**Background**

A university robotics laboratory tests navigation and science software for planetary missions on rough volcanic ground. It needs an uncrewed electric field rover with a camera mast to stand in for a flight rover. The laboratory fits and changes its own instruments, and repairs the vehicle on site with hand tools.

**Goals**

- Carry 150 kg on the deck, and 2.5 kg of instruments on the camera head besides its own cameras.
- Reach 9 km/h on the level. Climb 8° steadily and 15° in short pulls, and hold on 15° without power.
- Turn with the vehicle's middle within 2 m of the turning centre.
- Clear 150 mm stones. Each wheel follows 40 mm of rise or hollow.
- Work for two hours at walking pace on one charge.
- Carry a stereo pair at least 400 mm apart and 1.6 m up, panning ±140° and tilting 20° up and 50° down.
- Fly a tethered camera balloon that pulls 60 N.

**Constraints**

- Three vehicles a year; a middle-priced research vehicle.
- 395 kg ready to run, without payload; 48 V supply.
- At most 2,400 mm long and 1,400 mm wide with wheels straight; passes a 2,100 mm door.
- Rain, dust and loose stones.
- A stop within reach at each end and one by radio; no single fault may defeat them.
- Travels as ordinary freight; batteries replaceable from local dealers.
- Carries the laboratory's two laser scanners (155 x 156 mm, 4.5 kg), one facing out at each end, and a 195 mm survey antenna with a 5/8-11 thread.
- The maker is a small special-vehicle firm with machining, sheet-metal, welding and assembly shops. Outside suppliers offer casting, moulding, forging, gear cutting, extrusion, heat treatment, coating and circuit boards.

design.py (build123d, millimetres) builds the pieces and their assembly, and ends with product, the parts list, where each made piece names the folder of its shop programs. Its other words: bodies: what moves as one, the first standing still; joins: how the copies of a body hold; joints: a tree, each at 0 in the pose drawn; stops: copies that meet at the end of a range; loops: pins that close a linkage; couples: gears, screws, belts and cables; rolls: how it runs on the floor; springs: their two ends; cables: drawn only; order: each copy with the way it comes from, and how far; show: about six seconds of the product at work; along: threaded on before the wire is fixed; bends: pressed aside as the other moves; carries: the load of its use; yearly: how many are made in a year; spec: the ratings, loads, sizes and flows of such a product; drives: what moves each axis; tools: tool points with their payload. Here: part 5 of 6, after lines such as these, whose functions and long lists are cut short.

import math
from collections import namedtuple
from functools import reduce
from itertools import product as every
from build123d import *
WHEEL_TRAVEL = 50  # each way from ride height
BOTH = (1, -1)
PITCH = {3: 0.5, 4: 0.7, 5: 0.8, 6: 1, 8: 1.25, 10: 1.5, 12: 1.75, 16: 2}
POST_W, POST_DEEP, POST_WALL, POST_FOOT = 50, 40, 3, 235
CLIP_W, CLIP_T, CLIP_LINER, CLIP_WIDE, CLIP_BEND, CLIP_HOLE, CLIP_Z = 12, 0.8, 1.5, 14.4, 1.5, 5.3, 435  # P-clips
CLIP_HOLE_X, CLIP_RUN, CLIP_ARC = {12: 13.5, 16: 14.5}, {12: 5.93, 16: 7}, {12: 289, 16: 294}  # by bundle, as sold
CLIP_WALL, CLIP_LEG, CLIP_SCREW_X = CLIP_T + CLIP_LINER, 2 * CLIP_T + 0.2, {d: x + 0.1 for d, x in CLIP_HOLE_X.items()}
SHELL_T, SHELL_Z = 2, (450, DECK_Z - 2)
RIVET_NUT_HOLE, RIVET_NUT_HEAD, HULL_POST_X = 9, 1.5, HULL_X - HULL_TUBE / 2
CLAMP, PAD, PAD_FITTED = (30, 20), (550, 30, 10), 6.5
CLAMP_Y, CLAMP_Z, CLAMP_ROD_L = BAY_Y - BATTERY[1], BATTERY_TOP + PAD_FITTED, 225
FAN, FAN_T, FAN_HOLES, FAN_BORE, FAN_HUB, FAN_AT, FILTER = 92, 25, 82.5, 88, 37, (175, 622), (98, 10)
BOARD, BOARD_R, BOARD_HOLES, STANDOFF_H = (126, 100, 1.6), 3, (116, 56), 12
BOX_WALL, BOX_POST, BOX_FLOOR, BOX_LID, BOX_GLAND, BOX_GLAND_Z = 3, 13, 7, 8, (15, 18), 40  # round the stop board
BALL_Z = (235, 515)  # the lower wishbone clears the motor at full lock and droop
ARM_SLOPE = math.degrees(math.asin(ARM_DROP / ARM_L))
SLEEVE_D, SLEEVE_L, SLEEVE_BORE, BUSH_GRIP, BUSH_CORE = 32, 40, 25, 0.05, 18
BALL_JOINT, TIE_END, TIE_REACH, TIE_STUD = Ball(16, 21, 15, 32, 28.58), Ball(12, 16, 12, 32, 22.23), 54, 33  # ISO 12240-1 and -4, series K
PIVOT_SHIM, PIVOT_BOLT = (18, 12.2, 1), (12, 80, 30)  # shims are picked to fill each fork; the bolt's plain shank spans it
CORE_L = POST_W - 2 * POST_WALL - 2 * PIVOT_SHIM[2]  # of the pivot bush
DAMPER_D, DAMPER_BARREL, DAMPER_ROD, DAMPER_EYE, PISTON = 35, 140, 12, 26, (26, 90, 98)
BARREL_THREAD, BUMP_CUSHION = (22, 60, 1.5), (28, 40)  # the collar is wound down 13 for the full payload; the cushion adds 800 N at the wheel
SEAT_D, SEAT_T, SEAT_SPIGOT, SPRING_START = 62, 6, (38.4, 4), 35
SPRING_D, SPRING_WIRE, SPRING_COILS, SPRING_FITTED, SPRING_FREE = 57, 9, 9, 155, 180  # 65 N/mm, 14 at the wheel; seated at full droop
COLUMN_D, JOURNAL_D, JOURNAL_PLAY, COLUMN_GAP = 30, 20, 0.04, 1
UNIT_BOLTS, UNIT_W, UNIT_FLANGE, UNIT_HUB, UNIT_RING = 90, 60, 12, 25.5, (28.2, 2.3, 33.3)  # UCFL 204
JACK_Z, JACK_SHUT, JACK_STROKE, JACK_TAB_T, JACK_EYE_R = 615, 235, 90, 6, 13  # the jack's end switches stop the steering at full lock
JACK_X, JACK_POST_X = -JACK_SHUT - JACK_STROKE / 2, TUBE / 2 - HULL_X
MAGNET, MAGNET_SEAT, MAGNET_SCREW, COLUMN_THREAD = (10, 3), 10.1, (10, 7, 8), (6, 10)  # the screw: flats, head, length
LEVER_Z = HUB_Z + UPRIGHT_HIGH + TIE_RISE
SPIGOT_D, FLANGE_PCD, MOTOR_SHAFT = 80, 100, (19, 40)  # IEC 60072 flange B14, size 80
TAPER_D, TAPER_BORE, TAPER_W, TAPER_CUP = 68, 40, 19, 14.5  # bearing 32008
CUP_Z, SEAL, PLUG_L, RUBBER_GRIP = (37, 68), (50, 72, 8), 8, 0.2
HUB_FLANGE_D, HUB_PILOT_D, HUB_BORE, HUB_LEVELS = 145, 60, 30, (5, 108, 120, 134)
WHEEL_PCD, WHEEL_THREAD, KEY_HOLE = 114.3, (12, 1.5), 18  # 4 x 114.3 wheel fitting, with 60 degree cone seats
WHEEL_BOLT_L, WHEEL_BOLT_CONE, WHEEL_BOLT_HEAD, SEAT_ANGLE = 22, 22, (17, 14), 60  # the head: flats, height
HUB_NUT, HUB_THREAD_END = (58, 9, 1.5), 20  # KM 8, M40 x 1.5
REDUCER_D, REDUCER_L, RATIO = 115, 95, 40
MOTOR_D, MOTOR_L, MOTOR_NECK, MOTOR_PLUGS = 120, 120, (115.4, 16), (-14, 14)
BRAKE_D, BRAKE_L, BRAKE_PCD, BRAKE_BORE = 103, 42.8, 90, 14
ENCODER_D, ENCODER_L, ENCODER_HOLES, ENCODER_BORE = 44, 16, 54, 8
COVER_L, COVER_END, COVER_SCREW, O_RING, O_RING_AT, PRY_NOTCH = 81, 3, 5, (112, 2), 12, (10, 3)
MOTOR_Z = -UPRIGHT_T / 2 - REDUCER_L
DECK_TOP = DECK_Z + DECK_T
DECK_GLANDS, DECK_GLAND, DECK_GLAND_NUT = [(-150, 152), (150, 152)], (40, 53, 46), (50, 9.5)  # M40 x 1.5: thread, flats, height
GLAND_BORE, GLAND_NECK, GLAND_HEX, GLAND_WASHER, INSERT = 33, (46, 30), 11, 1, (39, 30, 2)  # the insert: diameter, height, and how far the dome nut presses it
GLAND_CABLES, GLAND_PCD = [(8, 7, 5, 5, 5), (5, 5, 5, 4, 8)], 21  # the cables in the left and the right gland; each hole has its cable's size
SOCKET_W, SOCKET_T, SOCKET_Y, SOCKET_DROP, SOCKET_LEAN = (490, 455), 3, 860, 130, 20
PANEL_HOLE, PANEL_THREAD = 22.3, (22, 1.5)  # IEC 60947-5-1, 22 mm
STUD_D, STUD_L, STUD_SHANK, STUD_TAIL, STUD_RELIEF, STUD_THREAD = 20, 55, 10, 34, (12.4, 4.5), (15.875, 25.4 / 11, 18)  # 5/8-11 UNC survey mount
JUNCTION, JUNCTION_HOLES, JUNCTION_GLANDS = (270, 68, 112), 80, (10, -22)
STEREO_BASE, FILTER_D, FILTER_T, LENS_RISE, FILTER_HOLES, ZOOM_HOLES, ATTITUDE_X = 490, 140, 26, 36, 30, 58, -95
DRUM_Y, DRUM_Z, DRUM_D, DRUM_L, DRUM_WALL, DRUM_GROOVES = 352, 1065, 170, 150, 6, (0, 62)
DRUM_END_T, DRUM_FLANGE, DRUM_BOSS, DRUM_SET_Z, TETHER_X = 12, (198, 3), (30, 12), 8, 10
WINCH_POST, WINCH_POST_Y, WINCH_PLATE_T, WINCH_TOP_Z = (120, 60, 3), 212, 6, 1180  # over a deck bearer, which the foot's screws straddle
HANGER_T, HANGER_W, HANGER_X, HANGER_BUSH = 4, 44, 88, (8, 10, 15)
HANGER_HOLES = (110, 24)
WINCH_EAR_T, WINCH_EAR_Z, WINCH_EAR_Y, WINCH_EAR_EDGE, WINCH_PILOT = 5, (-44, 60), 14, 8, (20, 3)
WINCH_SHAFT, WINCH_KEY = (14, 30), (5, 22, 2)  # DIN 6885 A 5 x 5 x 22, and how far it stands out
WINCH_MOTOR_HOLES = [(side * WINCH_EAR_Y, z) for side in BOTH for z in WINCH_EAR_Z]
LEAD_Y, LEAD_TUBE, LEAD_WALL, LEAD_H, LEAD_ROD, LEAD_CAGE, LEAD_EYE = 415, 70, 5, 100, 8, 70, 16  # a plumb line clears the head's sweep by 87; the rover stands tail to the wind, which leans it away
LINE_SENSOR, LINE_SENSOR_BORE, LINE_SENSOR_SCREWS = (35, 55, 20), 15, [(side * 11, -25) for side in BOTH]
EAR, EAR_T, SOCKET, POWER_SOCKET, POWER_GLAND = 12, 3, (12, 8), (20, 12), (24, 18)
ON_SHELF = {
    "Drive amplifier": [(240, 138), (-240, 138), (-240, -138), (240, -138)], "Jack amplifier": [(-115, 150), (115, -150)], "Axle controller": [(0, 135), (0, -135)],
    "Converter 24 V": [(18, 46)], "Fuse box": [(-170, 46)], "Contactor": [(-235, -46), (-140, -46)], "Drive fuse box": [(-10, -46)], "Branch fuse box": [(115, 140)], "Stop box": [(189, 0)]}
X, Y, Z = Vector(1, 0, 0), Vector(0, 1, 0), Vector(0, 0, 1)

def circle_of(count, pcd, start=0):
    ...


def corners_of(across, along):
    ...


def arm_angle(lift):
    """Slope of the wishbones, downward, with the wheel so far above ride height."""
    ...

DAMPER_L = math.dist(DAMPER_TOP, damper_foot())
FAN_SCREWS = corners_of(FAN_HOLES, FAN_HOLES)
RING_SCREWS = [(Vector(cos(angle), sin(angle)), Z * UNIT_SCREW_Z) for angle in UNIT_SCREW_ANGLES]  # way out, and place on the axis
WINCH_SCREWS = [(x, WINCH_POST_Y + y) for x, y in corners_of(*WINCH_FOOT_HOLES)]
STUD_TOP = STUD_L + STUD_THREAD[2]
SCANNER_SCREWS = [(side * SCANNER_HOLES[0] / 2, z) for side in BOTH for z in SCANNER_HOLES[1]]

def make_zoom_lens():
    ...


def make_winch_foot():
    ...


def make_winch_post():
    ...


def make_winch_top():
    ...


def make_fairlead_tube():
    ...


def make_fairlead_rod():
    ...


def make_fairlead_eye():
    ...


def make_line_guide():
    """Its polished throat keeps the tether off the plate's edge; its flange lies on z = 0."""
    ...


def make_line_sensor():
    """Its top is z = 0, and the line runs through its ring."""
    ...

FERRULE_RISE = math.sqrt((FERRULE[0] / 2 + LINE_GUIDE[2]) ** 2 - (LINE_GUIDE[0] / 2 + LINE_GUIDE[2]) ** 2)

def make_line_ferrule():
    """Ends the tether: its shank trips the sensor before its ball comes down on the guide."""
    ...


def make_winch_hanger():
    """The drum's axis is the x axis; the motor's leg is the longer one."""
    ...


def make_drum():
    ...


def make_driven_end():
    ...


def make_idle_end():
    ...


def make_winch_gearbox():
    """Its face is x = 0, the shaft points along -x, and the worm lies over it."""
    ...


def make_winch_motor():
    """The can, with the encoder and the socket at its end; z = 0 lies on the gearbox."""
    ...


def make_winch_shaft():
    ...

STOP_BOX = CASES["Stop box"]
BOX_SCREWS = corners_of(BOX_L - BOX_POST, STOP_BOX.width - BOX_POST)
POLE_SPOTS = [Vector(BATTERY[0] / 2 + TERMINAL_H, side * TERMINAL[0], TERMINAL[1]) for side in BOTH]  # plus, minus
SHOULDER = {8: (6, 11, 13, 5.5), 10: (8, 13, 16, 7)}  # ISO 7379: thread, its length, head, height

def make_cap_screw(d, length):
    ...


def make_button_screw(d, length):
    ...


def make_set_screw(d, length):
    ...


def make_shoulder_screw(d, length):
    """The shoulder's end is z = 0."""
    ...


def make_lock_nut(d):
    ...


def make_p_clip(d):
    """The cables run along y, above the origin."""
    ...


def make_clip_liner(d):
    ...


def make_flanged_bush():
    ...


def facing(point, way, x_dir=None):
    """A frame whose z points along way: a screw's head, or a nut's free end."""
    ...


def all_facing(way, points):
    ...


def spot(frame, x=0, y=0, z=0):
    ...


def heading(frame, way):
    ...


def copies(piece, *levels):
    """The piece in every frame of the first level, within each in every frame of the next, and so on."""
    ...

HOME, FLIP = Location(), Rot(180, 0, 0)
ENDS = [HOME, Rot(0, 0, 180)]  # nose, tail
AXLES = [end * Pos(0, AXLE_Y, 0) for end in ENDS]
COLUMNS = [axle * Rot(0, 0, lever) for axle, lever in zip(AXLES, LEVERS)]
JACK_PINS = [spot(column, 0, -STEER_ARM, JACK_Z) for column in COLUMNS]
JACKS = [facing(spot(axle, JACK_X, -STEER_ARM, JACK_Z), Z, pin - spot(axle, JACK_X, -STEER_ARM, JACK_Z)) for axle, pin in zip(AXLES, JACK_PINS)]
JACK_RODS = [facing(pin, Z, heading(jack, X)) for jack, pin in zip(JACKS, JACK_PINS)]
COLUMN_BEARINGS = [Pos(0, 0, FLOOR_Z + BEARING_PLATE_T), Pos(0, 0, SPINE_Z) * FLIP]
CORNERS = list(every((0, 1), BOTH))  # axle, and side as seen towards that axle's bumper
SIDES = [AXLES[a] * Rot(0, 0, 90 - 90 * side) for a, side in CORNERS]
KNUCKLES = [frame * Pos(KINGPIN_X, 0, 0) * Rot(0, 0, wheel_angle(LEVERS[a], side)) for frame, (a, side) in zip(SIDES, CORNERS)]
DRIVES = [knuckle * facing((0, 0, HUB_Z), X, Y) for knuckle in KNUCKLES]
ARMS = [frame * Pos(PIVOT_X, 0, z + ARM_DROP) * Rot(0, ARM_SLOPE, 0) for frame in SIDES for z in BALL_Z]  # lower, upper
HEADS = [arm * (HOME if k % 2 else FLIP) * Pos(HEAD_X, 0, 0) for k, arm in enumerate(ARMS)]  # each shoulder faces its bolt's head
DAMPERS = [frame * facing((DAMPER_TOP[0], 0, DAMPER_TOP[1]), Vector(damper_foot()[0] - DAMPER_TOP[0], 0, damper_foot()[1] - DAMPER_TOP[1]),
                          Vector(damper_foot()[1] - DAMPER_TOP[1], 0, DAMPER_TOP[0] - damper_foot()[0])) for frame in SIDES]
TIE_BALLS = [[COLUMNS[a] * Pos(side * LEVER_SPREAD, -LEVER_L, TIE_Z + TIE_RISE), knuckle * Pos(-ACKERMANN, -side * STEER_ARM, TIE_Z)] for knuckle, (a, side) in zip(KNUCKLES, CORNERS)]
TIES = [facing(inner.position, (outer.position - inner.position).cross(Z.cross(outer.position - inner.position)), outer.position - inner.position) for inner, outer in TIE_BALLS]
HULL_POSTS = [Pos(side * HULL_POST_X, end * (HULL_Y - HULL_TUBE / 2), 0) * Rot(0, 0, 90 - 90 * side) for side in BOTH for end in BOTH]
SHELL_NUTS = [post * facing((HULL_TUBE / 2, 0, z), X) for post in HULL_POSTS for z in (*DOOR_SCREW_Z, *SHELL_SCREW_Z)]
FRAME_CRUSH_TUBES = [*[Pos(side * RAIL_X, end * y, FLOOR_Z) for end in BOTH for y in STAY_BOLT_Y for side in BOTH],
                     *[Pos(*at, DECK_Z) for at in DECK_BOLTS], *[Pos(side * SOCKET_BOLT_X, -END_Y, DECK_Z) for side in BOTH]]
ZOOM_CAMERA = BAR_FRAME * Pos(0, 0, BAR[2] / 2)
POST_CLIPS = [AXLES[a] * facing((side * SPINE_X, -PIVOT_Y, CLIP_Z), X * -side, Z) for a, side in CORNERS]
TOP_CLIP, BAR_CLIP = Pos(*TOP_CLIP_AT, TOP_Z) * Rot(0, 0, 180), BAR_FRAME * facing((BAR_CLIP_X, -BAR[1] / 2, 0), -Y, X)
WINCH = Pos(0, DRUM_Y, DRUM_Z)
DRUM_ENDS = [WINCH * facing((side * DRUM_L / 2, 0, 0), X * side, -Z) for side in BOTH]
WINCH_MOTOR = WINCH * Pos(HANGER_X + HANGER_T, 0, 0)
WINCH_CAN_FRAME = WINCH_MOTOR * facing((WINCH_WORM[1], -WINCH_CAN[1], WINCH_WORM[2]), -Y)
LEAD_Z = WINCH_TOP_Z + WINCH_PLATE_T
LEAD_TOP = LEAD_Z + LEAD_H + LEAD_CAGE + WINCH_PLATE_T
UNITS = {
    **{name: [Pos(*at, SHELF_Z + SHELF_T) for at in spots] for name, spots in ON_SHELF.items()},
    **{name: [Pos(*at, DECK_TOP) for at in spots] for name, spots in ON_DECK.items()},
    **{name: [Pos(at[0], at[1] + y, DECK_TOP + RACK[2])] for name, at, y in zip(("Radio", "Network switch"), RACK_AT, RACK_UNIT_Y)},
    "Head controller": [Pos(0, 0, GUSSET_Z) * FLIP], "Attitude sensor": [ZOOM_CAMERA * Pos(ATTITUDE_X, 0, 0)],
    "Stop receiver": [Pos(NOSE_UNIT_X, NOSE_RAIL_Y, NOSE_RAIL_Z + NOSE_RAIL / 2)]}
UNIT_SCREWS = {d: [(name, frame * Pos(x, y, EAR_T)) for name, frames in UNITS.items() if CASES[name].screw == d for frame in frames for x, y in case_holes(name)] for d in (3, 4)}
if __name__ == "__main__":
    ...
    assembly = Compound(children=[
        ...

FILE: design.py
        ZOOM_CAMERA * make_zoom_lens(),  # Zoom lens-1
        *copies(make_cap_screw(3, 6), ZOOM_CAMERA, [Pos(*at, EAR_T) for at in circle_of(2, ZOOM_HOLES)]),  # Zoom screw

        Pos(0, WINCH_POST_Y, DECK_TOP) * make_winch_foot(),  # Winch foot-1
        Pos(0, WINCH_POST_Y, DECK_TOP + WINCH_PLATE_T) * make_winch_post(),  # Winch post-1
        Pos(0, 0, WINCH_TOP_Z) * make_winch_top(),  # Winch top-1
        Pos(0, LEAD_Y, LEAD_Z) * make_fairlead_tube(),  # Fairlead tube-1
        *copies(make_fairlead_rod(), Pos(0, LEAD_Y, LEAD_Z + LEAD_H), [Pos(*at) for at in corners_of(LEAD_TUBE - LEAD_ROD, LEAD_TUBE - LEAD_ROD)]),  # Fairlead rod
        Pos(0, LEAD_Y, LEAD_Z + LEAD_H + LEAD_CAGE) * make_fairlead_eye(),  # Fairlead eye-1
        Pos(0, LEAD_Y, LEAD_TOP) * make_line_guide(),  # Line guide-1
        Pos(0, LEAD_Y, LEAD_TOP - WINCH_PLATE_T) * make_line_sensor(),  # Line sensor-1
        *copies(make_button_screw(4, 12), [Pos(x, LEAD_Y + y, LEAD_TOP) for x, y in LINE_SENSOR_SCREWS]),  # Line sensor screw
        Pos(0, LEAD_Y, LEAD_TOP + FERRULE_RISE) * make_line_ferrule(),  # Line ferrule-1
        *copies(make_cap_screw(4, 10), [Pos(*at, DECK_TOP + WINCH_PLATE_T) for at in WINCH_SCREWS]),  # Winch screw
        WINCH * make_winch_hanger(),  # Winch hanger-1
        *copies(make_cap_screw(4, 10), [Pos(x, DRUM_Y + y, LEAD_Z) for x, y in corners_of(*HANGER_HOLES)]),  # Hanger screw
        WINCH * facing((0, 0, 0), X, -Z) * make_drum(),  # Drum-1
        DRUM_ENDS[0] * make_driven_end(),  # Driven end-1
        DRUM_ENDS[1] * make_idle_end(),  # Idle end-1
        *copies(make_button_screw(4, 12), DRUM_ENDS, [facing((side * DRUM_D / 2, 0, -DRUM_END_T / 2), X * side) for side in BOTH]),  # Drum screw
        DRUM_ENDS[0] * facing((WINCH_SHAFT[0] / 2 + WINCH_KEY[2] + 6, 0, DRUM_SET_Z), X) * make_set_screw(4, 6),  # Drum set screw-1
        WINCH * facing((-HANGER_X, 0, 0), X) * make_flanged_bush(),  # Drum bush-1
        DRUM_ENDS[1] * Pos(0, 0, DRUM_BOSS[1]) * make_shoulder_screw(HANGER_BUSH[0], 10),  # Drum pin-1
        WINCH_MOTOR * make_winch_gearbox(),  # Winch gearbox-1
        WINCH_CAN_FRAME * make_winch_motor(),  # Winch motor-1
        WINCH_MOTOR * make_winch_shaft(),  # Winch shaft-1
        *copies(make_cap_screw(5, 10), WINCH_MOTOR, all_facing(X, [(WINCH_EAR_T, y, z) for y, z in WINCH_MOTOR_HOLES])),  # Winch motor screw

        *copies(make_p_clip(16), [*POST_CLIPS, TOP_CLIP]),  # Cable clip
        *copies(make_clip_liner(16), [*POST_CLIPS, TOP_CLIP]),  # Clip liner
        *copies(make_cap_screw(5, 12), POST_CLIPS, Pos(CLIP_SCREW_X[16], 0, CLIP_LEG)),  # Clip screw
        *copies(make_lock_nut(5), POST_CLIPS, Pos(CLIP_SCREW_X[16], 0, -POST_WALL) * FLIP),  # Clip nut
        TOP_CLIP * Pos(CLIP_SCREW_X[16], 0, CLIP_LEG) * make_cap_screw(5, 8),  # Top clip screw-1
        BAR_CLIP * make_p_clip(12),  # Bar clip-1
        BAR_CLIP * make_clip_liner(12),  # Bar clip liner-1
        BAR_CLIP * Pos(CLIP_SCREW_X[12], 0, CLIP_LEG) * make_button_screw(4.8, 13),  # Bar clip screw-1
    ])


# ---------------------------------------------------------------- the product
def made(material, finish, *names):
    return {name: {"folder": name.lower().replace(" ", "_"), "material": material, "finish": finish} for name in names}


def standard(size, *names):
    return {name: {"bought": size} for name in names}


def bought(name, material, finish, grams, threads=()):
    return {"bought": name, "material": material, "finish": finish, "grams": grams, **({"threads": list(threads)} if threads else {})}


def threads(d, depth, way, mouths, male=False, pitch=None):
    return [{"male": male, "d": d, "pitch": pitch or PITCH[d], "from": Vector(mouth), "to": Vector(mouth) + way * depth} for mouth in mouths]


STEEL, SHEET, ALLOY = "mild steel S235", "aluminium 5052-H32", "aluminium 6061-T6"
BLACK, YELLOW, PALE = "black paint", "#e6ae3c paint", "#d9d9d2 paint"
BUSH = f"maintenance-free pivot bush {PIVOT_BOLT[0]} x {SLEEVE_BORE} x {SLEEVE_L}/{CORE_L}"
BALL_16, ROD_END_12 = "sealed PTFE-lined spherical plain bearing ISO 12240-1 K 16, 16 x 32 x 21, 60 kN radial, 12 kN axial", "PTFE-lined male rod end ISO 12240-4 K 12, M12, 19 kN"
DAMPER = "coil-over damper, 230 between eyes, stroke 44, with threaded barrel, closed spring seat, bump cushion and rebound stop"
COLUMN_UNIT = "sealed two-bolt flange bearing UCFL 204 for a 20 mm shaft"
JACK = f"electric linear actuator 48 V, 8 A, 3000 N, 45 mm/s, stroke {JACK_STROKE}, self-locking screw, end switches, IP67"
TAPER = "taper roller bearing 32008, 40 x 68 x 19"
REDUCER = "planetary reducer size 115, two stages, 40:1, 230 N m, splined output 6 x 23 x 28"
MOTOR = "permanent-magnet DC motor 48 V, 1 kW, 3000 rpm, 3.2 N m at 25 A, 6 N m peak at 45 A, flange B14 size 80, IP67"
BRAKE = "spring-applied motor brake 5 N m, 24 V 25 W, bore 14, with release screws, tapped for an encoder"
ENCODER = "incremental encoder kit 5 V, 1024 lines, bore 8"
WHEEL = "steel wheel 15 x 5.5 J, 4 x 114.3, sprung 60 degree cone seats, with all-terrain tyre 195 R15"
SCANNER_UNIT = "laser scanner 24 V 20 W, 180 degrees, IP65"
STOP = "mushroom emergency stop switch 22 mm, IP65, twist release, 2 NC"
NEMA_17 = "stepper motor NEMA 17 x 60, 2 A, 0.8 N m, IP65, with flange seal and through holes"
WIDE, ZOOM = "wide-angle camera 12 V 4 W with motorised filter wheel", "narrow-angle zoom camera 12 V 4 W"
WINCH_UNIT = "self-locking worm gear motor 24 V 4 A, 30 rpm, 10 N m, 15 N m at 6 A, keyed shaft 14 mm, with Hall encoder, IP65"
GLAND_40 = "cable gland M40 x 1.5 with dome nut, for a multi-hole insert, IP66"
RADIO = "radio link 2.4 GHz 12 V 8 W with whip aerial"
P_CLIP = {d: f"P-clip {d} mm, band {CLIP_W} wide, rubber-lined steel, M5" for d in CLIP_HOLE_X}
PANEL_THREADS = threads(PANEL_THREAD[0], 14, -Z, [(0, 0)], True, PANEL_THREAD[1])

PIECES = {
    **made(STEEL, BLACK, "Lower rail", "Upper rail", "End tie", "Tow eye", "End bearer", "Deck bearer", "Floor bearer", "Hull post", "Pivot post", "Bearing plate", "Jack post", "Jack tab",
           "Damper tab", "Gland plate", "Shelf ledge", "Battery tray", "Long divider", "Cross divider", "Wishbone sleeve", "Wishbone tab", "Mast leg", "Mast foot", "Mast gusset",
           "Mast crush tube"),
    **made("structural steel S355", BLACK, "Wishbone leg", "Wishbone head"), **made(SHEET, BLACK, "Battery door"),
    **made("stainless steel 304", "stainless steel", "Frame crush tube"),
    **made("structural steel S355", "zinc steel", "Steering column", "Steering lever", "Jack arm", "Steering arm"),
    **made(STEEL, "zinc steel", "Tie rod"),
    **made("stainless steel 303", "stainless steel", "Antenna stud", "Spindle", "Spindle spacer"),
    **made("alloy steel 42CrMo4", "zinc steel", "Hub", "Ball spacer", "Tie spacer"),
    **made("steel C45", "steel", "Worm"),
    **made("spring steel", "zinc steel", "Spring"),
    **made("aluminium 7075-T6", "aluminium", "Upright", "Bearing housing"),
    **made(ALLOY, "aluminium", "Battery clamp", "Clamp pillar", "Battery sill", "Bumper", "Bumper stay", "Bumper saddle", "Rail stub", "Nose rail", "Top plate", "Yoke", "Cheek", "Camera bar",
           "Rim crush tube", "Stay crush tube"),
    **made(ALLOY, PALE, "Side rim", "Nose rim", "Tail rim", "Nose post", "Tail post", "Antenna post", "Antenna arm", "Winch top", "Fairlead tube", "Fairlead rod", "Fairlead eye", "Driven end", "Idle end"),
    **made(ALLOY, "black anodised", "Brake cover", "Pedestal", "Gear housing", "Gear lid", "Tilt arm"), **made(ALLOY, BLACK, "Winch foot", "Winch post"),
    **made(SHEET, "aluminium", "Shelf", "Scanner bracket", "Rack", "Nose plate", "Stop plate", "Stop hood"),
    **made(SHEET, PALE, "Deck plate", "Hull shell", "Socket plate"),
    **made(SHEET, YELLOW, "Side board", "Nose board", "Tail board"),
    **made(SHEET, "dark grey paint", "Winch hanger"),
    **made("acetal (POM)", "white plastic", "Drum"),
    **made("FR4", "green", "Stop board"),
    **standard("ISO4762 M3x6", "Board screw", "Unit screw M3", "Zoom screw"), **standard("ISO4762 M3x8", "Sensor screw", "Encoder screw"), **standard("ISO4762 M3x65", "Stepper screw"),
    **standard("ISO4762 M4x8", "Unit screw M4", "Filter screw"), **standard("ISO4762 M4x12", "Housing screw"),
    **standard("ISO4762 M4x16", "Box screw"), **standard("ISO4762 M4x35", "Fan screw"), **standard("ISO4762 M8x20", "Sill screw"), **standard(f"ROD M8x{CLAMP_ROD_L}", "Clamp rod"),
    **standard("ISO4762 M4x10", "Camera screw", "Winch screw", "Hanger screw"), **standard("ISO4762 M5x10", "End screw", "Winch motor screw"),
    **standard("ISO4762 M5x12", "Bar screw", "Clip screw"), **standard("ISO4762 M5x16", "Cheek screw", "Junction screw"), **standard("ISO4762 M5x50", "Brake screw"),
    **standard("ISO4762 M6x45", "Bracket bolt"), **standard("ISO4762 M6x50", "Top bolt"), **standard("ISO4762 M6x70", "Foot bolt"),
    **standard("ISO4762 M6x120", "Motor screw"), **standard("ISO4762 M8x12", "Scanner screw"), **standard("ISO4762 M8x55", "Deck bolt", "Socket bolt"),
    **standard("ISO4762 M10x25", "Column bolt", "Arm screw"), **standard("ISO4762 M10x65", "Drive bolt"), **standard("ISO4762 M12x60", "Tie bolt"),
    **standard("ISO4762 M16x65", "Lower kingpin bolt"), **standard("ISO4762 M16x75", "Upper kingpin bolt"),
    **standard("ISO7380 M4x8", "Cover screw", "Rack screw"), **standard("ISO7380 M4x12", "Drum screw", "Line sensor screw"), **standard("ISO4762 M5x8", "Top clip screw"),
    **standard("ISO7380 M6x20", "Shell screw", "Shelf screw", "Plate screw"),
    **standard("ISO10642 M3x12", "Lid screw"), **standard("ISO10642 M4x30", "Pedestal screw"), **standard("ISO4026 M3x4", "Worm screw"), **standard("ISO4026 M4x6", "Drum set screw"),
    **standard("ISO4026 M6x6", "Ring screw"), **standard("ISO4017 M10x45", "Damper bolt"), **standard("ISO4017 M8x90", "Stay bolt", "Bumper bolt"),
    **standard("TAPPING 4.8x13", "Side screw", "Nose screw", "Tail screw", "Stop screw", "Bar clip screw"),
    **standard("ISO7040 M6", "Shelf nut", "Plate nut", "Bracket nut", "Foot nut", "Top nut"), **standard("ISO7040 M8", "Clamp nut", "Deck nut", "Jack nut", "Socket nut", "Stay nut", "Bumper nut"),
    **standard("ISO7040 M10", "Damper nut", "Stud nut"), **standard("ISO7040 M12", "Pivot nut", "Tie nut"),
    **standard("ISO7089 M8", "Jack washer", "Clamp washer"), **standard("ISO7089 M10", "Column washer"), **standard("ISO7040 M5", "Clip nut"), **standard("ISO4035 M12", "Tie rod nut"), **standard("ISO7089 M12", "Pivot washer"),
    **standard("BEARING 6002", "Spindle bearing", "Spindle bearing ring"), **standard("BEARING 625", "Worm bearing", "Worm bearing ring"), **standard("BEARING 6900", "Thrust bearing", "Thrust bearing ring"),
    **standard("ORING 112x2", "Cover seal"), **standard("ORING 80x1.5", "Spigot seal"), **standard("ORING 46x1", "Lid seal"), **standard("ORING 16x1", "Sensor seal"),
    **standard("MAGNET 10x3", "Magnet"), **standard("ISO2338 4x10", "Stop pin"),
    "Pivot bolt": bought("hexagon bolt ISO 4014 M12 x 80, class 8.8", "steel", "zinc steel", 84, threads(PIVOT_BOLT[0], PIVOT_BOLT[2], Z, [(0, 0, -PIVOT_BOLT[1])], True)),
    "Pivot shim": bought("shim ring 12 x 18, DIN 988, picked from 0.5 to 1.5 thick", "steel", "steel", 1.1),
    "Wheel bolt": bought("wheel bolt M12 x 1.5 x 22, 60 degree cone seat, 17 across flats, class 10.9", "steel", "zinc steel", 60, threads(WHEEL_THREAD[0], WHEEL_BOLT_L, -Z, [(0, 0)], True, WHEEL_THREAD[1])),
    "Hull grommet": bought("rubber grommet, hole 36, bore 30, panel 2", "rubber", "black rubber", 4),
    "Plate grommet": bought("rubber grommet, hole 36, bore 30, panel 4", "rubber", "black rubber", 5),
    "Cover plug": bought("blind rubber grommet, hole 12, panel 3", "rubber", "black rubber", 1),
    "Deck gland": bought(GLAND_40, "PA6", "black plastic", 27, threads(DECK_GLAND[0], 15, -Z, [(0, 0, GLAND_WASHER)], True, 1.5)
                         + threads(GLAND_NECK[0], GLAND_NECK[1] - GLAND_HEX, Z, [(0, 0, GLAND_HEX)], True, 1.5)),
    "Gland dome": bought(GLAND_40, "PA6", "black plastic", 25, threads(GLAND_NECK[0], GLAND_NECK[1] - GLAND_HEX - 1, Z, [(0, 0, GLAND_HEX + 3)], pitch=1.5)),
    "Gland washer": bought("sealing washer for a gland M40, 1 thick", "rubber EPDM", "black rubber", 1),
    **{f"{side} insert": bought(f"slit sealing insert for a gland M40, with holes of {', '.join(map(str, sorted(sizes)))}", "rubber EPDM", "black rubber", 36) for side, sizes in zip(("Left", "Right"), GLAND_CABLES)},
    "Gland nut": bought("gland lock nut M40 x 1.5", "PA6", "black plastic", 10, threads(DECK_GLAND[0], DECK_GLAND_NUT[1], Z, [(0, 0)], pitch=1.5)),
    "Fan": bought("fan 92 x 25, 24 V 4 W, 87 m3/h, IP55", "PBT-GF30", "black plastic", 100),
    "Air filter": bought("filter grille for a 92 mm fan, IP54, with M4 inserts", "ABS", "black plastic", 45, threads(4, FILTER[1] - 1, Z, FAN_SCREWS)),
    "Head grommet": bought("rubber grommet, hole 20, bore 14, panel 6", "rubber", "black rubber", 3),
    "Cable clip": bought(P_CLIP[16], "zinc steel", "zinc steel", 6.8), "Clip liner": {**bought(P_CLIP[16], "rubber", "black rubber", 1.7), "flexible": True},
    "Bar clip": bought(P_CLIP[12], "zinc steel", "zinc steel", 5.9), "Bar clip liner": {**bought(P_CLIP[12], "rubber", "black rubber", 1.3), "flexible": True},
    "Rivet nut": bought("blind rivet nut M6, flat head, sheet 0.5-3, steel", "zinc steel", "zinc steel", 4.3, threads(6, 6.5, -Z, [(0, 0, -7.5)])),
    "Standoff": bought("hexagon standoff M3 x 12, male and female", "brass", "brass", 2.5, threads(3, 6, -Z, [(0, 0)], True) + threads(3, 7, -Z, [(0, 0, STANDOFF_H)])),
    "Battery": bought("sealed lead-acid battery 12 V 38 Ah, 280 x 97 x 184, front terminals M6, with handle", "lead in ABS", "dark grey plastic", 12500, threads(6, 10, -X, POLE_SPOTS[:1])),
    "Pole fuse": bought("booted battery terminal fuse 58 V 100 A, M6", "PA6", "red plastic", 30, threads(6, 8, -Z, [(0, 0)], True)),
    "Battery pad": bought("self-adhesive EPDM foam strip 30 x 10, 550 long", "foam", "black foam", 23), "Battery liner": bought("self-adhesive EPDM foam strip 12 x 5, 260 long", "foam", "black foam", 2),
    "Pivot bush": bought(BUSH, "steel with a PTFE liner", "zinc steel", 60), "Pivot core": bought(BUSH, "steel", "steel", 52),
    "Ball joint": bought(BALL_16, "steel with a PTFE liner", "zinc steel", 30), "Kingpin ball": bought(BALL_16, "bearing steel", "chrome", 55),
    "Retaining ring": {**bought("internal spiral retaining ring for a bore of 32, 1.2 thick", "stainless spring steel 301", "stainless steel", 2.4), "flexible": True},
    "Tie rod end": bought(ROD_END_12, "zinc steel", "zinc steel", 59, threads(12, TIE_STUD, X, [(-TIE_REACH, 0, 0)], True)),
    "Tie ball": bought(ROD_END_12, "bearing steel", "chrome", 26),
    "Damper body": bought(DAMPER, "steel", "chrome", 520, threads(DAMPER_D, BARREL_THREAD[1] - BARREL_THREAD[0], Z, [(0, 0, BARREL_THREAD[0])], True, BARREL_THREAD[2])),
    "Damper rod": bought(DAMPER, "steel", "chrome", 210), "Spring seat": bought(DAMPER, "aluminium", "aluminium", 58), "Bump cushion": bought(DAMPER, "foam", "#d8c27a foam", 11),
    "Spring collar": bought("spring collar M35 x 1.5, 62 across, with locking screw", "aluminium", "aluminium", 34, threads(DAMPER_D, SEAT_T + SEAT_SPIGOT[1], Z, [(0, 0, -SEAT_T)], pitch=BARREL_THREAD[2])),
    "Column bearing": bought(COLUMN_UNIT, "cast iron", "green paint", 388),
    "Column bearing ring": bought(COLUMN_UNIT, "bearing steel 100Cr6", "bright steel", 72,
                                  [thread for way, start in RING_SCREWS for thread in threads(6, (UNIT_RING[0] - JOURNAL_D) / 2, -way, [start + way * UNIT_RING[0] / 2])]),
    "Jack": bought(JACK, "aluminium and steel", "dark grey paint", 2100), "Jack rod": bought(JACK, "stainless steel", "chrome", 480),
    "Angle sensor": bought("absolute magnetic angle sensor 5 V, 12 bit, IP67", "PA6", "black plastic", 25),
    "Bearing cup": bought(TAPER, "bearing steel 100Cr6", "ground steel", 89), "Bearing cone": bought(TAPER, "bearing steel 100Cr6", "ground steel", 181),
    "Hub seal": bought("rotary shaft seal 50 x 72 x 8, type AS, nbr", "rubber", "black rubber", 37),
    "Spindle seal": bought("rotary shaft seal 20 x 26 x 4, nbr", "rubber", "black rubber", 1.5),
    "Hub plug": bought("sealing cap 30 x 8, steel covered in nbr", "rubber", "black rubber", 6),
    "Hub nut": bought("slotted bearing nut M40 x 1.5, 58 x 9, with locking insert", "steel", "steel", 85, threads(TAPER_BORE, HUB_NUT[1], Z, [(0, 0)], pitch=HUB_NUT[2])),
    "Reducer": bought(REDUCER, "steel", "black paint", 3700, threads(10, 18, -Z, circle_of(4, FLANGE_PCD, 45)) + threads(6, 13, Z, [(x, y, -REDUCER_L) for x, y in circle_of(4, FLANGE_PCD, 45)])),
    "Reducer output": bought(REDUCER, "steel", "steel", 1300), "Reducer input": bought(REDUCER, "steel", "steel", 200),
    "Motor": bought(MOTOR, "steel", "black paint", 3900, threads(5, 10, Z, [(x, y, -MOTOR_L) for x, y in circle_of(3, BRAKE_PCD, 90)])
                    + [thread for side in BOTH for thread in threads(4, 8, X * -side, [(side * MOTOR_NECK[0] / 2, 0, MOTOR_NECK[1] - MOTOR_L - COVER_SCREW)])]),
    "Motor rotor": bought(MOTOR, "steel", "steel", 1800),
    "Brake": bought(BRAKE, "steel", "zinc steel", 1356, threads(3, 7, Z, [(x, y, -BRAKE_L) for x, y in circle_of(2, ENCODER_HOLES)])),
    "Brake disc": bought(BRAKE, "steel hub, aluminium disc with linings", "black linings", 144),
    "Encoder": bought(ENCODER, "PC", "black plastic", 25), "Encoder disc": bought(ENCODER, "aluminium", "aluminium", 8),
    "Rim": bought(WHEEL, "steel", "#d5d8da paint", 6800), "Tyre": bought(WHEEL, "rubber", "black rubber", 10000),
    "Hub cap": bought("snap-on hub cap 60", "PP", "black plastic", 36),
    "Bumper plug": bought("ribbed plug for round tube 40 x 5", "LDPE", "grey plastic", 7),
    "Stay washer": bought("large or penny washer ISO7093 M8, 24 x 2, zinc steel", "mild steel", "zinc steel", 6.23),
    "Saddle washer": bought("saddle washer for tube 40, M8", "aluminium", "aluminium", 2),
    "Antenna": bought("satellite survey antenna 5 V, 195 across, 5/8-11 mount", "ASA", "white plastic", 500, threads(STUD_THREAD[0], STUD_THREAD[2] + 3, Z, [(0, 0)], pitch=STUD_THREAD[1])),
    "Stop button": bought(STOP, "PA6", "light grey plastic", 42, PANEL_THREADS), "Stop mushroom": bought(STOP, "PA6", "red plastic", 14),
    "Stop guard": bought("guard for a 22 mm stop button, 68 x 52 x 26", "PA6", "light grey plastic", 20),
    "Panel nut": bought("panel nut M22 x 1.5, 27 across flats", "PA6", "black plastic", 4, threads(PANEL_THREAD[0], 6, Z, [(0, 0)], pitch=PANEL_THREAD[1])),
    "Isolator": bought("battery isolator switch 48 V 200 A, booted M8 studs, panel hole 22", "PA6", "black plastic", 220, threads(PANEL_THREAD[0], SOCKET_T + 8, Z, [(0, 0, -SOCKET_T)], True, PANEL_THREAD[1])),
    "Charge socket": bought("charging socket 48 V 20 A with drive lock-out contact, panel hole 22", "PA6", "black plastic", 60, PANEL_THREADS),
    "Scanner": bought(SCANNER_UNIT, "aluminium", "#2f8fb4 paint", 4300, threads(8, 11, Y, [(x, 0, z) for x, z in SCANNER_SCREWS])),
    "Scanner window": bought(SCANNER_UNIT, "PC", "black plastic", 200),
    "Junction box": bought("wired junction box 270 x 112 x 68, IP66, with glands", "PC", "light grey plastic", 650, threads(5, 10, Y, [(side * JUNCTION_HOLES / 2, 0, 0) for side in BOTH])),
    "Key": bought("parallel key DIN 6885 A 5 x 5 x 12", "steel C45", "steel", 2.1), "End washer": bought("shaft end washer 5.5 x 22 x 2", "stainless steel", "stainless steel", 5.6),
    "Shim": bought("shim ring 16 x 22 x 1, steel, DIN 988", "steel", "steel", 1.4),
    "Clutch ring": {**bought("tolerance ring for a bore of 15, 12 wide, slips at 12 N m", "stainless spring steel 301", "stainless steel", 1.2), "flexible": True},
    "Worm wheel": bought("throated worm wheel, module 0.8, 50 teeth, for a single-start right-hand worm of 12, bore 15", "phosphor bronze", "bronze", 95),
    "Stepper": bought(NEMA_17, "steel", "black paint", 390), "Stepper rotor": bought(NEMA_17, "steel", "steel", 110),
    "Filter wheel": bought(WIDE, "aluminium", "#a58d58 paint", 330, threads(4, 10, Y, circle_of(2, FILTER_HOLES))),
    "Wide camera": bought(WIDE, "aluminium", "aluminium", 180), "Wide lens": bought(WIDE, "aluminium", "black paint", 20), "Wide glass": bought(WIDE, "glass", "clear", 5),
    "Zoom camera": bought(ZOOM, "aluminium", "aluminium", 520), "Zoom lens": bought(ZOOM, "aluminium", "black paint", 90),
    "Winch gearbox": bought(WINCH_UNIT, "aluminium", "aluminium", 500), "Winch motor": bought(WINCH_UNIT, "steel", "black paint", 1080), "Winch shaft": bought(WINCH_UNIT, "steel", "steel", 120),
    "Line sensor": bought("inductive ring sensor 24 V, bore 15, with M4 inserts, IP67", "PBT-GF30", "light grey plastic", 60, threads(4, 8, -Z, LINE_SENSOR_SCREWS)),
    "Line ferrule": bought("swaged ball-and-shank ferrule for a 2 mm line, ball 12, shank 6 x 30", "stainless steel", "stainless steel", 11),
    "Line guide": bought("flanged ceramic line guide, bore 9, for a hole of 16", "alumina ceramic", "white plastic", 6),
    "Drum bush": bought("flanged composite bush 8 x 10 x 5.5, flange 15", "steel with a PTFE liner", "tin-plated steel", 2),
    "Drum pin": bought("shoulder screw 8 x 10, M6, ISO 7379, 12.9", "alloy steel 12.9", "blackened steel", 11, threads(*SHOULDER[8][:2], -Z, [(0, 0)], True)),

    "Jack pin": bought("shoulder screw 10 x 30, M8, ISO 7379, 12.9", "alloy steel 12.9", "blackened steel", 33, threads(*SHOULDER[10][:2], -Z, [(0, 0)], True)),
    "Magnet screw": bought("magnet screw M6 x 8, 10 across flats, with a diametral magnet in its head", "stainless steel", "stainless steel", 6, threads(COLUMN_THREAD[0], MAGNET_SCREW[2], -Z, [(0, 0)], True)),
    "Drive amplifier": bought("four-quadrant servo amplifier 48 V, 25 A, 50 A peak, soft start, with a Zener-clamped brake output, IP65", "aluminium", "black paint", 520),
    "Jack amplifier": bought("H-bridge amplifier 48 V, 10 A, IP65", "aluminium", "black paint", 130),
    "Axle controller": bought("axle motion controller 24 V 5 W, CAN, with watchdog, IP65", "aluminium", "aluminium", 260),
    "Converter 24 V": bought("isolated DC converter 48 V to 24 V, 25 A, IP65", "aluminium", "aluminium", 700),
    "Converter 12 V": bought("isolated DC converter 48 V to 12 V, 20 A, and 5 V, 3 A, IP65", "aluminium", "aluminium", 600),
    "Contactor": bought("sealed contactor 48 V 200 A, booted M8 studs, coil 24 V 0.3 A, with mirror contact", "PA6", "black plastic", 430),
    "Fuse box": bought("battery distribution box 58 V 200 A, M8 studs behind glands, with fuses of 2 x 20 A and 15 A, IP65", "PA6", "black plastic", 750),
    "Drive fuse box": bought("distribution box 58 V 200 A, M8 studs behind glands, with fuses of 4 x 50 A and 2 x 10 A, IP65", "PA6", "black plastic", 600),
    "Branch fuse box": bought("blade fuse box 32 V, with fuses of 20 A, 7.5 A and 2 x 1 A, IP65", "PA6", "black plastic", 190),
    "Stop box": bought("flanged enclosure 160 x 120, IP66, with brass inserts and nine M12 glands", "polycarbonate", "light grey plastic", 330,
                       threads(3, 6.5, -Z, [(*at, BOX_FLOOR) for at in corners_of(*BOARD_HOLES)]) + threads(4, 10, -Z, [(*at, STOP_BOX.height) for at in BOX_SCREWS])),
    "Stop box lid": bought("clear gasketed lid for an enclosure 160 x 120", "polycarbonate", "clear", 120),
    "Computer": bought("fanless vehicle computer 12 V 60 W, CAN and RS-485", "aluminium", "dark grey paint", 4200),
    "Camera computer": bought("fanless image computer 12 V 40 W", "aluminium", "#7d8796 paint", 3200),
    "Payload supply": bought("payload power unit 24 V 400 W with fused outlets, a 7 A winch driver with current limit, encoder and end switch inputs, RS-485 and an enable input", "aluminium", "aluminium", 2400),
    "Inverter": bought("inverter 24 V, 150 W", "aluminium", "#b8261f paint", 2000),
    "Position receiver": bought("satellite position receiver 12 V 4 W", "aluminium", "white paint", 900),
    "Patch box": bought("wired power and data patch box with a fuse for each outlet, 1 to 7.5 A, IP65", "ABS", "black plastic", 700),
    "Charger": bought("field charger 24 V 30 W for the balloon's cells", "aluminium", "#b8261f paint", 800),
    "Radio": bought(RADIO, "aluminium", "#2b6f80 paint", 600), "Whip": bought(RADIO, "ABS", "white plastic", 25),
    "Network switch": bought("network switch 12 V 5 W, six ports", "steel", "white paint", 450),
    "Head controller": bought("two-axis stepper controller 24 V, 2 A a phase, RS-485, IP65", "ABS", "light grey plastic", 150),
    "Attitude sensor": bought("attitude sensor 5 V 0.4 W", "aluminium", "white paint", 60),
    "Stop receiver": bought("radio stop receiver 24 V 2 W, 2 NC and a changeover start contact", "ABS", "#a89878 plastic", 110)}
PIECES["Battery clamp"]["threads"] = threads(8, CLAMP[1], Z, circle_of(2, 2 * HULL_POST_X))
PIECES["Hub"]["threads"] = threads(TAPER_BORE, HUB_THREAD_END - HUB_LEVELS[0], Z, [(0, 0, HUB_LEVELS[0])], True, HUB_NUT[2])
PIECES["Antenna stud"]["threads"] = (threads(STUD_SHANK, STUD_TAIL / 2, Z, [(0, 0, -STUD_TAIL)], True)
                                     + threads(STUD_THREAD[0], STUD_THREAD[2] - STUD_RELIEF[1], -Z, [(0, 0, STUD_TOP)], True, STUD_THREAD[1]))


def each(name, count=1, batch=0):
    """The names of one batch of so many copies."""
    return [f"{name}-{batch * count + k + 1}" for k in range(count)]


def nth(k, *names):
    return [f"{name}-{k + 1}" for name in names]


def put(names, way, travel, frame=HOME, **more):
    return {"put": [names] if isinstance(names, str) else names, "from": heading(frame, way), "travel": travel, **more}


def led(names, frame, *moves):
    return {"put": [names] if isinstance(names, str) else names, "path": [heading(frame, move) for move in moves]}


def first(*names):
    return {"put": list(names)}


def aside(name, *steps):
    return {"group": name, "steps": list(steps)}


def joined(how, ones, others):
    return [[a, b, how] for a, b in every(*[[names] if isinstance(names, str) else names for names in (ones, others)])]


def hinge(name, on, moves, frame, axis=Z, **more):
    return {"name": name, "type": "hinge", "on": on, "moves": moves, "at": frame.position, "axis": heading(frame, axis), **more}


def unit_steps(*names, way=Z):
    """Each of these units, then their screws."""
    screws = [f"Unit screw M{d}-{k + 1}" for d, places in UNIT_SCREWS.items() for k, (name, _) in enumerate(places) if name in names]
    return [put([copy for name in names for copy in each(name, len(UNITS[name]))] + ["Whip-1"] * ("Radio" in names), way, 30), put(screws, way, 12)]


AXLE_NAMES = ("front", "rear")
CORNER_NAMES = ("front right", "front left", "rear left", "rear right")
bodies, joins, joints, stops, loops, couples, springs, bends, drives, order = {"frame": []}, [], [], [], [], [], [], [], [], []
# Every machine screw without a lock nut is set with medium threadlocker; the hubs and both worm drives are packed with grease. Neither is listed
# The kingpin bolts are tightened to 120 N m, the wheel bolts to 110, the tie bolts to 50, and the M8 bolts through crush tubes to 15.

# ---- Chassis: MIG fillet welds, in a jig
RAILS = {(level, side): f"{level} rail-{1 if side > 0 else 2}" for level in ("Lower", "Upper") for side in BOTH}
order += [first("Lower rail-1"), put(each("End tie", 2), -X, 30), put("Lower rail-2", -X, 30), *[put(eye, Y, 30, end) for eye, end in zip(each("Tow eye", 2), ENDS)],
          put(each("Floor bearer", 2) + ["Bearing plate-1", "Bearing plate-3"], Z, 30), put(each("Hull post", 4), Z, 30), put("Battery tray-1", Z, 420), put("Long divider-1", Z, 400),
          put("Cross divider-1", Z, 400), put(each("Gland plate", 2), Z, 400), put(each("Shelf ledge", 2), Z, 200), put(each("Upper rail", 2), Z, 50),
          put(["Bearing plate-2", "Bearing plate-4"], Z, 30)]
joins += joined("weld", "Battery tray-1", ["Long divider-1", "Cross divider-1", *each("Gland plate", 2)])
for c, (a, side) in enumerate(CORNERS):
    rail = side * BOTH[a]
    order.append(put(each("Pivot post", 2, c) + each("Damper tab", 2, c), X, 50, SIDES[c]))
    joins += joined("weld", each("Pivot post", 2, c), [RAILS["Lower", rail], RAILS["Upper", rail]]) + joined("weld", each("Damper tab", 2, c), [RAILS["Upper", rail], f"Bearing plate-{2 * a + 2}"])
order += [put(each("Deck bearer", 4) + each("End bearer", 2), Z, 30), put(each("Jack post", 2), -Z, 30), put(each("Jack tab", 2), -Z, 30)]
joins += joined("weld", each("Lower rail", 2), [*each("End tie", 2), *each("Floor bearer", 2), "Bearing plate-1", "Bearing plate-3", "Battery tray-1"])
joins += joined("weld", each("Upper rail", 2), [*each("Deck bearer", 4), *each("End bearer", 2), *each("Gland plate", 2), "Bearing plate-2", "Bearing plate-4"])
for a in (0, 1):
    posts = each("Hull post", 4)[a::2]
    joins += joined("weld", posts, nth(a, "Floor bearer", "Gland plate") + [f"Deck bearer-{2 * a + 1}"]) + [[*nth(a, "End tie", "Tow eye"), "weld"]]
    joins += joined("weld", f"Gland plate-{a + 1}", [f"Floor bearer-{a + 1}", f"Deck bearer-{2 * a + 1}", f"Shelf ledge-{2 - a}"])
    joins += joined("weld", f"Jack post-{a + 1}", [f"Deck bearer-{2 * a + 2}", f"Jack tab-{a + 1}"])
for k, nut in enumerate(SHELL_NUTS):
    post = min(range(4), key=lambda p: (HULL_POSTS[p].position - nut.position).length)
    joins.append([f"Rivet nut-{k + 1}", f"Hull post-{post + 1}", "crimp"])
    order.append(put(f"Rivet nut-{k + 1}", Z, 20, nut))
for a, end in enumerate(ENDS):
    order += [put(each("Hull grommet", 3, a), Y, 12, end), put(each("Air filter", 2, a), Y, 40, end), put(f"Fan-{a + 1}", -Y, 30, end), put(each("Fan screw", 4, a) + each("Filter screw", 4, a), -Y, 40, end)]
    joins += joined("snap", each("Hull grommet", 3, a), f"Gland plate-{a + 1}")
for c, clip in enumerate(POST_CLIPS):
    order += [*[led(piece, clip, Z * 25, Y * 120 * CORNERS[c][1]) for piece in (nth(c, "Cable clip", "Clip liner"), f"Clip screw-{c + 1}")], put(f"Clip nut-{c + 1}", -Z, 50, clip)]

# ---- Steering
for a, name in enumerate(AXLE_NAMES):
    column, lever, arm, magnet, jack, rod = nth(a, "Steering column", "Steering lever", "Jack arm", "Magnet screw", "Jack", "Jack rod")
    housings, rings, bolts, washers = each("Column bearing", 2, a), each("Column bearing ring", 2, a), each("Column bolt", 4, a), each("Column washer", 4, a)
    pins, seats, nuts = each("Jack pin", 2, a), each("Jack washer", 2, a), each("Jack nut", 2, a)
    bodies[f"{name} column"] = [column, lever, arm, magnet, *rings, *each("Ring screw", 4, a)]
    bodies[f"{name} jack"], bodies[f"{name} jack rod"] = [jack, pins[0], seats[0], nuts[0]], [rod, pins[1], seats[1], nuts[1]]
    joins += joined("weld", column, [lever, arm])
    out = (JACK_PINS[a] - JACKS[a].position).length + JACK_X
    joints += [hinge(f"{name} lever", "frame", f"{name} column", COLUMNS[a] * Pos(0, 0, LEVER_Z)), hinge(f"{name} jack swing", "frame", f"{name} jack", JACKS[a]),
               {**hinge(f"{name} steering", f"{name} jack", f"{name} jack rod", JACK_RODS[a], X, range=[-JACK_STROKE / 2 - out, JACK_STROKE / 2 - out]), "type": "slide"}]
    loops.append({"between": [f"{name} jack rod", f"{name} column"], "at": JACK_PINS[a], "axis": Z})
    drives.append({"joint": f"{name} steering", "by": [jack, rod], "rated": 3000, "peak": 3500, "speed": 45, "brake": True})  # no brake: its screw locks itself
    order += [aside(f"{name} column", first(column), put(lever, -Z, 220), put(arm, Z, 80), put([housings[0], rings[0]], -Z, 40), put([housings[1], rings[1]], Z, 40),
                    *[put(screw, way, 10, AXLES[a] * frame) for screw, (frame, (way, _)) in zip(each("Ring screw", 4, a), every(COLUMN_BEARINGS, RING_SCREWS))]),
              put([jack, rod], X, 700, JACKS[a]), put(pins[0], -Z, 48), *[led(piece, AXLES[a], Z * 20, Y * -60) for piece in (seats[0], nuts[0])],
              put(f"@{name} column", Y, 450, AXLES[a]), put(washers[:2], Z, 20), put(washers[2:], -Z, 20), put(bolts[:2], Z, 30), put(bolts[2:], -Z, 30),
              put(magnet, Z, 25), put(f"Angle sensor-{a + 1}", Z, 20), put(each("Sensor screw", 2, a), Z, 12),
              led(pins[1], AXLES[a], Z * -48, X * 400), *[led(piece, AXLES[a], Z * 20, Y * -60, Z * 100) for piece in (seats[1], nuts[1])]]

# ---- Corners
for c, name in enumerate(CORNER_NAMES):
    a, drive = CORNERS[c][0], DRIVES[c]
    upright, housing, hub, seal, hub_nut, steering_arm = nth(c, "Upright", "Bearing housing", "Hub", "Hub seal", "Hub nut", "Steering arm")
    reducer, motor, brake, encoder = (nth(c, *parts) for parts in (("Reducer", "Reducer output", "Reducer input"), ("Motor", "Motor rotor"), ("Brake", "Brake disc"), ("Encoder", "Encoder disc")))
    cups, cones, balls, spacers = each("Bearing cup", 2, c), each("Bearing cone", 2, c), each("Kingpin ball", 2, c), each("Ball spacer", 4, c)
    kingpins, tie_ends, tie_balls = nth(c, "Lower kingpin bolt", "Upper kingpin bolt"), each("Tie rod end", 2, c), each("Tie ball", 2, c)
    plug, o_rings = f"Hub plug-{c + 1}", each("Spigot seal", 2, c)
    damper, rod, spring_seat, cushion, spring, collar = nth(c, "Damper body", "Damper rod", "Spring seat", "Bump cushion", "Spring", "Spring collar")
    order += [aside(f"{name} drive", first(housing), put(cups[0], -Z, 30, drive), put(cups[1], Z, 35, drive), put(cones[1], Z, 35, drive), put(seal, Z, 15, drive), put(hub, Z, 100, drive),
                    put(cones[0], -Z, 35, drive), put(hub_nut, -Z, 20, drive), put(plug, Z, 12, drive), put(o_rings[0], -Z, 20, drive), put(upright, -Z, 20, drive), put(o_rings[1], -Z, 10, drive),
                    put(reducer, -Z, 80, drive), put(each("Drive bolt", 4, c), Z, 175, drive),
                    put(motor, -Z, 45, drive), put(each("Motor screw", 4, c), -Z, 135, drive), put(brake, -Z, 62, drive), put(each("Brake screw", 3, c), -Z, 55, drive),
                    put(encoder, -Z, 20, drive), put(each("Encoder screw", 2, c), -Z, 12, drive), put(f"Cover seal-{c + 1}", -Z, 70, drive), put(f"Brake cover-{c + 1}", -Z, 85, drive),
                    *[put(screw, X * side, 12, drive) for screw, side in zip(each("Cover screw", 2, c), BOTH)], put(each("Cover plug", 2, c), -Z, 10, drive), put(steering_arm, Z, 20), put(each("Arm screw", 2, c), Z, 30))]
    joins += joined("press", housing, [*cups, seal]) + joined("press", hub, [*cones, plug])  # the hub nut draws the inner cone up to its setting
    joins += joined("snap", each("Cover plug", 2, c), f"Brake cover-{c + 1}")
    joins.append([motor[1], encoder[1], "press"])  # the kit's own set screw holds the disc
    for level, w in zip(("lower", "upper"), (2 * c, 2 * c + 1)):
        head, eye, ring = nth(w, "Wishbone head", "Ball joint", "Retaining ring")
        legs, sleeves, bushes, cores, bolts, washers, nuts = (each(piece, 2, w) for piece in ("Wishbone leg", "Wishbone sleeve", "Pivot bush", "Pivot core", "Pivot bolt", "Pivot washer", "Pivot nut"))
        tabs = each("Wishbone tab", 2, c) if level == "upper" else []
        bodies[f"{name} {level} arm"] = [head, eye, ring, *legs, *sleeves, *bushes, *tabs]
        joins += joined("weld", head, legs + tabs) + [[*pair, "weld"] for pair in zip(legs, sleeves)] + [[*pair, "press"] for pair in (*zip(sleeves, bushes), (head, eye))]
        order += [aside(f"{name} {level} arm", first(head), *[put(leg, Y * end, 30, ARMS[w]) for leg, end in zip(legs, BOTH)], put(sleeves, -X, 30, ARMS[w]), *[put(tabs, Z, 20, ARMS[w])] * bool(tabs),
                        *[put([bush, core], Y * end, 50, ARMS[w]) for bush, core, end in zip(bushes, cores, BOTH)], put([eye, balls[w % 2]], -Z, 30, HEADS[w]), {"put": [ring], "in_place": "opened"}),
                  put(f"@{name} {level} arm", X, 60, SIDES[c]), led(each("Pivot shim", 4, w), SIDES[c], Z * 35, X * 40),
                  *[step for bolt, washer, nut, end in zip(bolts, washers, nuts, BOTH)
                    for step in (put(bolt, Y * end, 85, SIDES[c]), put(washer, Y * -end, 32, SIDES[c]), put(nut, Y * -end, 30, SIDES[c]))]]
    eyes, eye_nuts = each("Damper bolt", 2, c), each("Damper nut", 2, c)
    order += [put(spacers[0], Z, 20), put(spacers[2], -Z, 20), put(f"@{name} drive", X, 350, KNUCKLES[c]),
              put(spacers[1], -Z, 20), put(kingpins[0], -Z, 70), put(spacers[3], Z, 20), put(kingpins[1], Z, 80),
              aside(f"{name} damper", first(damper, rod, spring_seat, cushion), put(spring, -Z, 210, DAMPERS[c]), put(collar, -Z, 55, DAMPERS[c])),  # in a spring compressor
              put(f"@{name} damper", Vector(1, 0, 1), 40, SIDES[c]), put(eyes, Y, 50, DAMPERS[c]), put(eye_nuts, -Y, 20, DAMPERS[c]),
              *[aside(f"{name} tie end {k + 1}", first(tie_ends[k], tie_balls[k]), put(f"Tie rod nut-{2 * c + k + 1}", X * BOTH[k], 35, TIES[c])) for k in (0, 1)],
              aside(f"{name} tie rod", first(f"Tie rod-{c + 1}"), put(f"@{name} tie end 1", -X, 30, TIES[c]), put(f"@{name} tie end 2", X, 30, TIES[c])),
              put(f"@{name} tie rod", X, 450, TIES[c]), led(each("Tie spacer", 4, c)[::2], AXLES[a], Y * -30, Z * -60, X * 600 * CORNERS[c][1]),
              led(each("Tie spacer", 4, c)[1::2], SIDES[c], Z * -40, X * 600), led(each("Tie bolt", 2, c), SIDES[c], Z * -85, X * 600),
              *[led(nut, SIDES[c], Z * 35, X * 500) for nut in each("Tie nut", 2, c)]]
    inner, outer = (nth(2 * c + k, "Tie ball", "Tie bolt", "Tie nut") + each("Tie spacer", 2, 2 * c + k) for k in (0, 1))
    bodies[f"{AXLE_NAMES[a]} column"] += inner
    bodies[f"{name} upright"] = [upright, housing, seal, steering_arm, reducer[0], motor[0], brake[0], encoder[0], *cups, *o_rings, *balls, *spacers, *kingpins, *outer, *nth(c, "Cover seal", "Brake cover"),
                                 *each("Drive bolt", 4, c), *each("Motor screw", 4, c), *each("Brake screw", 3, c), *each("Encoder screw", 2, c), *each("Cover screw", 2, c), *each("Cover plug", 2, c), *each("Arm screw", 2, c)]
    bodies[f"{name} wheel"] = [hub, hub_nut, plug, reducer[1], *cones, *nth(c, "Rim", "Tyre", "Hub cap"), *each("Wheel bolt", 4, c)]
    bodies[f"{name} rotor"] = [motor[1], reducer[2], brake[1], encoder[1]]
    bodies[f"{name} tie rod"] = [f"Tie rod-{c + 1}", *tie_ends, *each("Tie rod nut", 2, c)]
    bodies[f"{name} damper"], bodies[f"{name} damper rod"] = [damper, collar], [rod, spring_seat, cushion]
    bends.append([cushion, damper])
    bodies[f"{name} upper arm"] += [eyes[1], eye_nuts[1]]
    travel = [arm_angle(lift) - ARM_SLOPE for lift in (WHEEL_TRAVEL, -WHEEL_TRAVEL)]
    joints += [hinge(f"{name} suspension", "frame", f"{name} lower arm", ARMS[2 * c], Y, range=travel, holds_by="load"),  # the vehicle's weight balances the spring at ride height
               hinge(f"{name} upper pivot", "frame", f"{name} upper arm", ARMS[2 * c + 1], Y),
               {**hinge(f"{name} kingpin", f"{name} lower arm", f"{name} upright", KNUCKLES[c] * Pos(0, 0, BALL_Z[0])), "type": "ball"},
               {**hinge(f"{name} tie ball", f"{AXLE_NAMES[a]} column", f"{name} tie rod", TIES[c], X), "type": "ball"},
               hinge(f"{name} damper eye", "frame", f"{name} damper", DAMPERS[c], Y),
               {**hinge(f"{name} damper stroke", f"{name} damper", f"{name} damper rod", DAMPERS[c] * Pos(0, 0, PISTON[1])), "type": "slide"},
               hinge(f"{name} wheel", f"{name} upright", f"{name} wheel", drive * Pos(0, 0, sum(CUP_Z) / 2), Z * -CORNERS[c][1] * BOTH[a]),
               hinge(f"{name} rotor", f"{name} upright", f"{name} rotor", drive * Pos(0, 0, MOTOR_Z - MOTOR_L / 2), Z * -CORNERS[c][1] * BOTH[a])]
    loops += [{"type": "ball", "between": [f"{name} upper arm", f"{name} upright"], "at": spot(KNUCKLES[c], z=BALL_Z[1]), "axis": Z},
              {"type": "ball", "between": [f"{name} tie rod", f"{name} upright"], "at": TIE_BALLS[c][1].position, "axis": Z},
              {"between": [f"{name} damper rod", f"{name} upper arm"], "at": spot(DAMPERS[c], z=DAMPER_L), "axis": heading(DAMPERS[c], Y)}]
    stops += [{"joint": f"{name} suspension", "at": end, "between": [rod, damper]} for end in travel]
    springs.append({"copy": spring, "from": [f"{name} damper", spot(DAMPERS[c], z=SPRING_START)], "to": [f"{name} damper rod", spot(DAMPERS[c], z=SPRING_START + SPRING_FITTED)]})
    couples.append({"follows": f"{name} rotor", "drive": f"{name} wheel", "ratio": RATIO, "between": [reducer[2], reducer[1]], "unit": True})
    drives.append({"joint": f"{name} wheel", "by": motor, "rated": 110, "peak": 200, "speed": 450, "brake": True})

# ---- The shelf
order += [aside("shelf", first("Shelf-1"), put(each("Plate grommet", 2), Z, 12), *unit_steps(*ON_SHELF), put(each("Standoff", 4), Z, 55), put("Stop board-1", Z, 40), put(each("Board screw", 4), Z, 40),
                put("Stop box lid-1", Z, 15), put(each("Box screw", 4), Z, 20)),
          put("@shelf", X, 700), put(each("Shelf screw", 4), Z, 25), put(each("Shelf nut", 4), -Z, 16)]
joins += joined("snap", each("Plate grommet", 2), "Shelf-1")

# ---- Deck: TIG stitch welds
RIMS = [*each("Side rim", 2), "Nose rim-1", "Tail rim-1"]
joins += joined("weld", "Deck plate-1", RIMS) + joined("weld", RIMS[:2], RIMS[2:]) + joined("weld", "Side rim-1", ["Nose post-1", "Antenna post-1"])
joins += joined("weld", "Side rim-2", ["Nose post-2", "Tail post-1"]) + joined("weld", "Antenna post-1", "Antenna arm-1")
order += [aside("deck", first("Deck plate-1"), put(RIMS[:2], Z, 30), put(RIMS[2:], Z, 60), put([*each("Nose post", 2), "Tail post-1", "Antenna post-1"], Z, 30), put("Antenna arm-1", X, 30),
                put(each("Gland washer", 2), Z, 10), put(each("Deck gland", 2), Z, 20), put(each("Gland nut", 2), -Z, 15), put(["Left insert-1", "Right insert-1"], Z, 25), put(each("Gland dome", 2), Z, 35)),
          put(each("Frame crush tube", len(FRAME_CRUSH_TUBES))[8:], Z, 42), put("@deck", Z, 60), put(each("Deck bolt", 8), Z, 60),
          *[led(each("Deck nut", 2, k), HOME, Z * -16, Y * 40 * end, X * 300 * side) for k, (side, end) in enumerate(every(BOTH, BOTH))]]

# ---- The batteries go in through the doors of the finished hull, as they do in service
PANEL_SCREWS = [[f"Shell screw-{k + 1}" for k, nut in enumerate(SHELL_NUTS) if nut.position.X * side > 0 and (nut.position.Z > SHELL_Z[0]) == shell] for side in BOTH for shell in (True, False)]
for a, end in enumerate(ENDS):
    order += [put(f"Hull shell-{a + 1}", X, 260, end), put(PANEL_SCREWS[2 * a], X, 20, end), put(each("Battery liner", 2, a), X, 350, end),
              *[put(block_name, X, 350, end) for block_name in each("Battery", 4, a)], put(f"Battery sill-{a + 1}", X, 70, end), put(each("Sill screw", 2, a), -Z, 25)]
joins += joined("glue", "Long divider-1", each("Battery liner", 4))
for a in (0, 1):
    clamp, pad = nth(a, "Battery clamp", "Battery pad")
    joins.append([clamp, pad, "glue"])
    order += [aside(f"clamp {a + 1}", first(clamp), put(pad, -Z, 10)), led(f"@clamp {a + 1}", HOME, Z * 4, X * 700)]
for a, end in enumerate(ENDS):
    order += [put(each("Clamp pillar", 2, a), X, 40, end), put(each("Clamp rod", 2, a), -Z, CLAMP_ROD_L), put(each("Clamp washer", 2, a), -Z, 20), put(each("Clamp nut", 2, a), -Z, 20),
              put(f"Pole fuse-{a + 1}", X, 70, end), put(f"Battery door-{a + 1}", X, 20, end), put(PANEL_SCREWS[2 * a + 1], X, 20, end)]
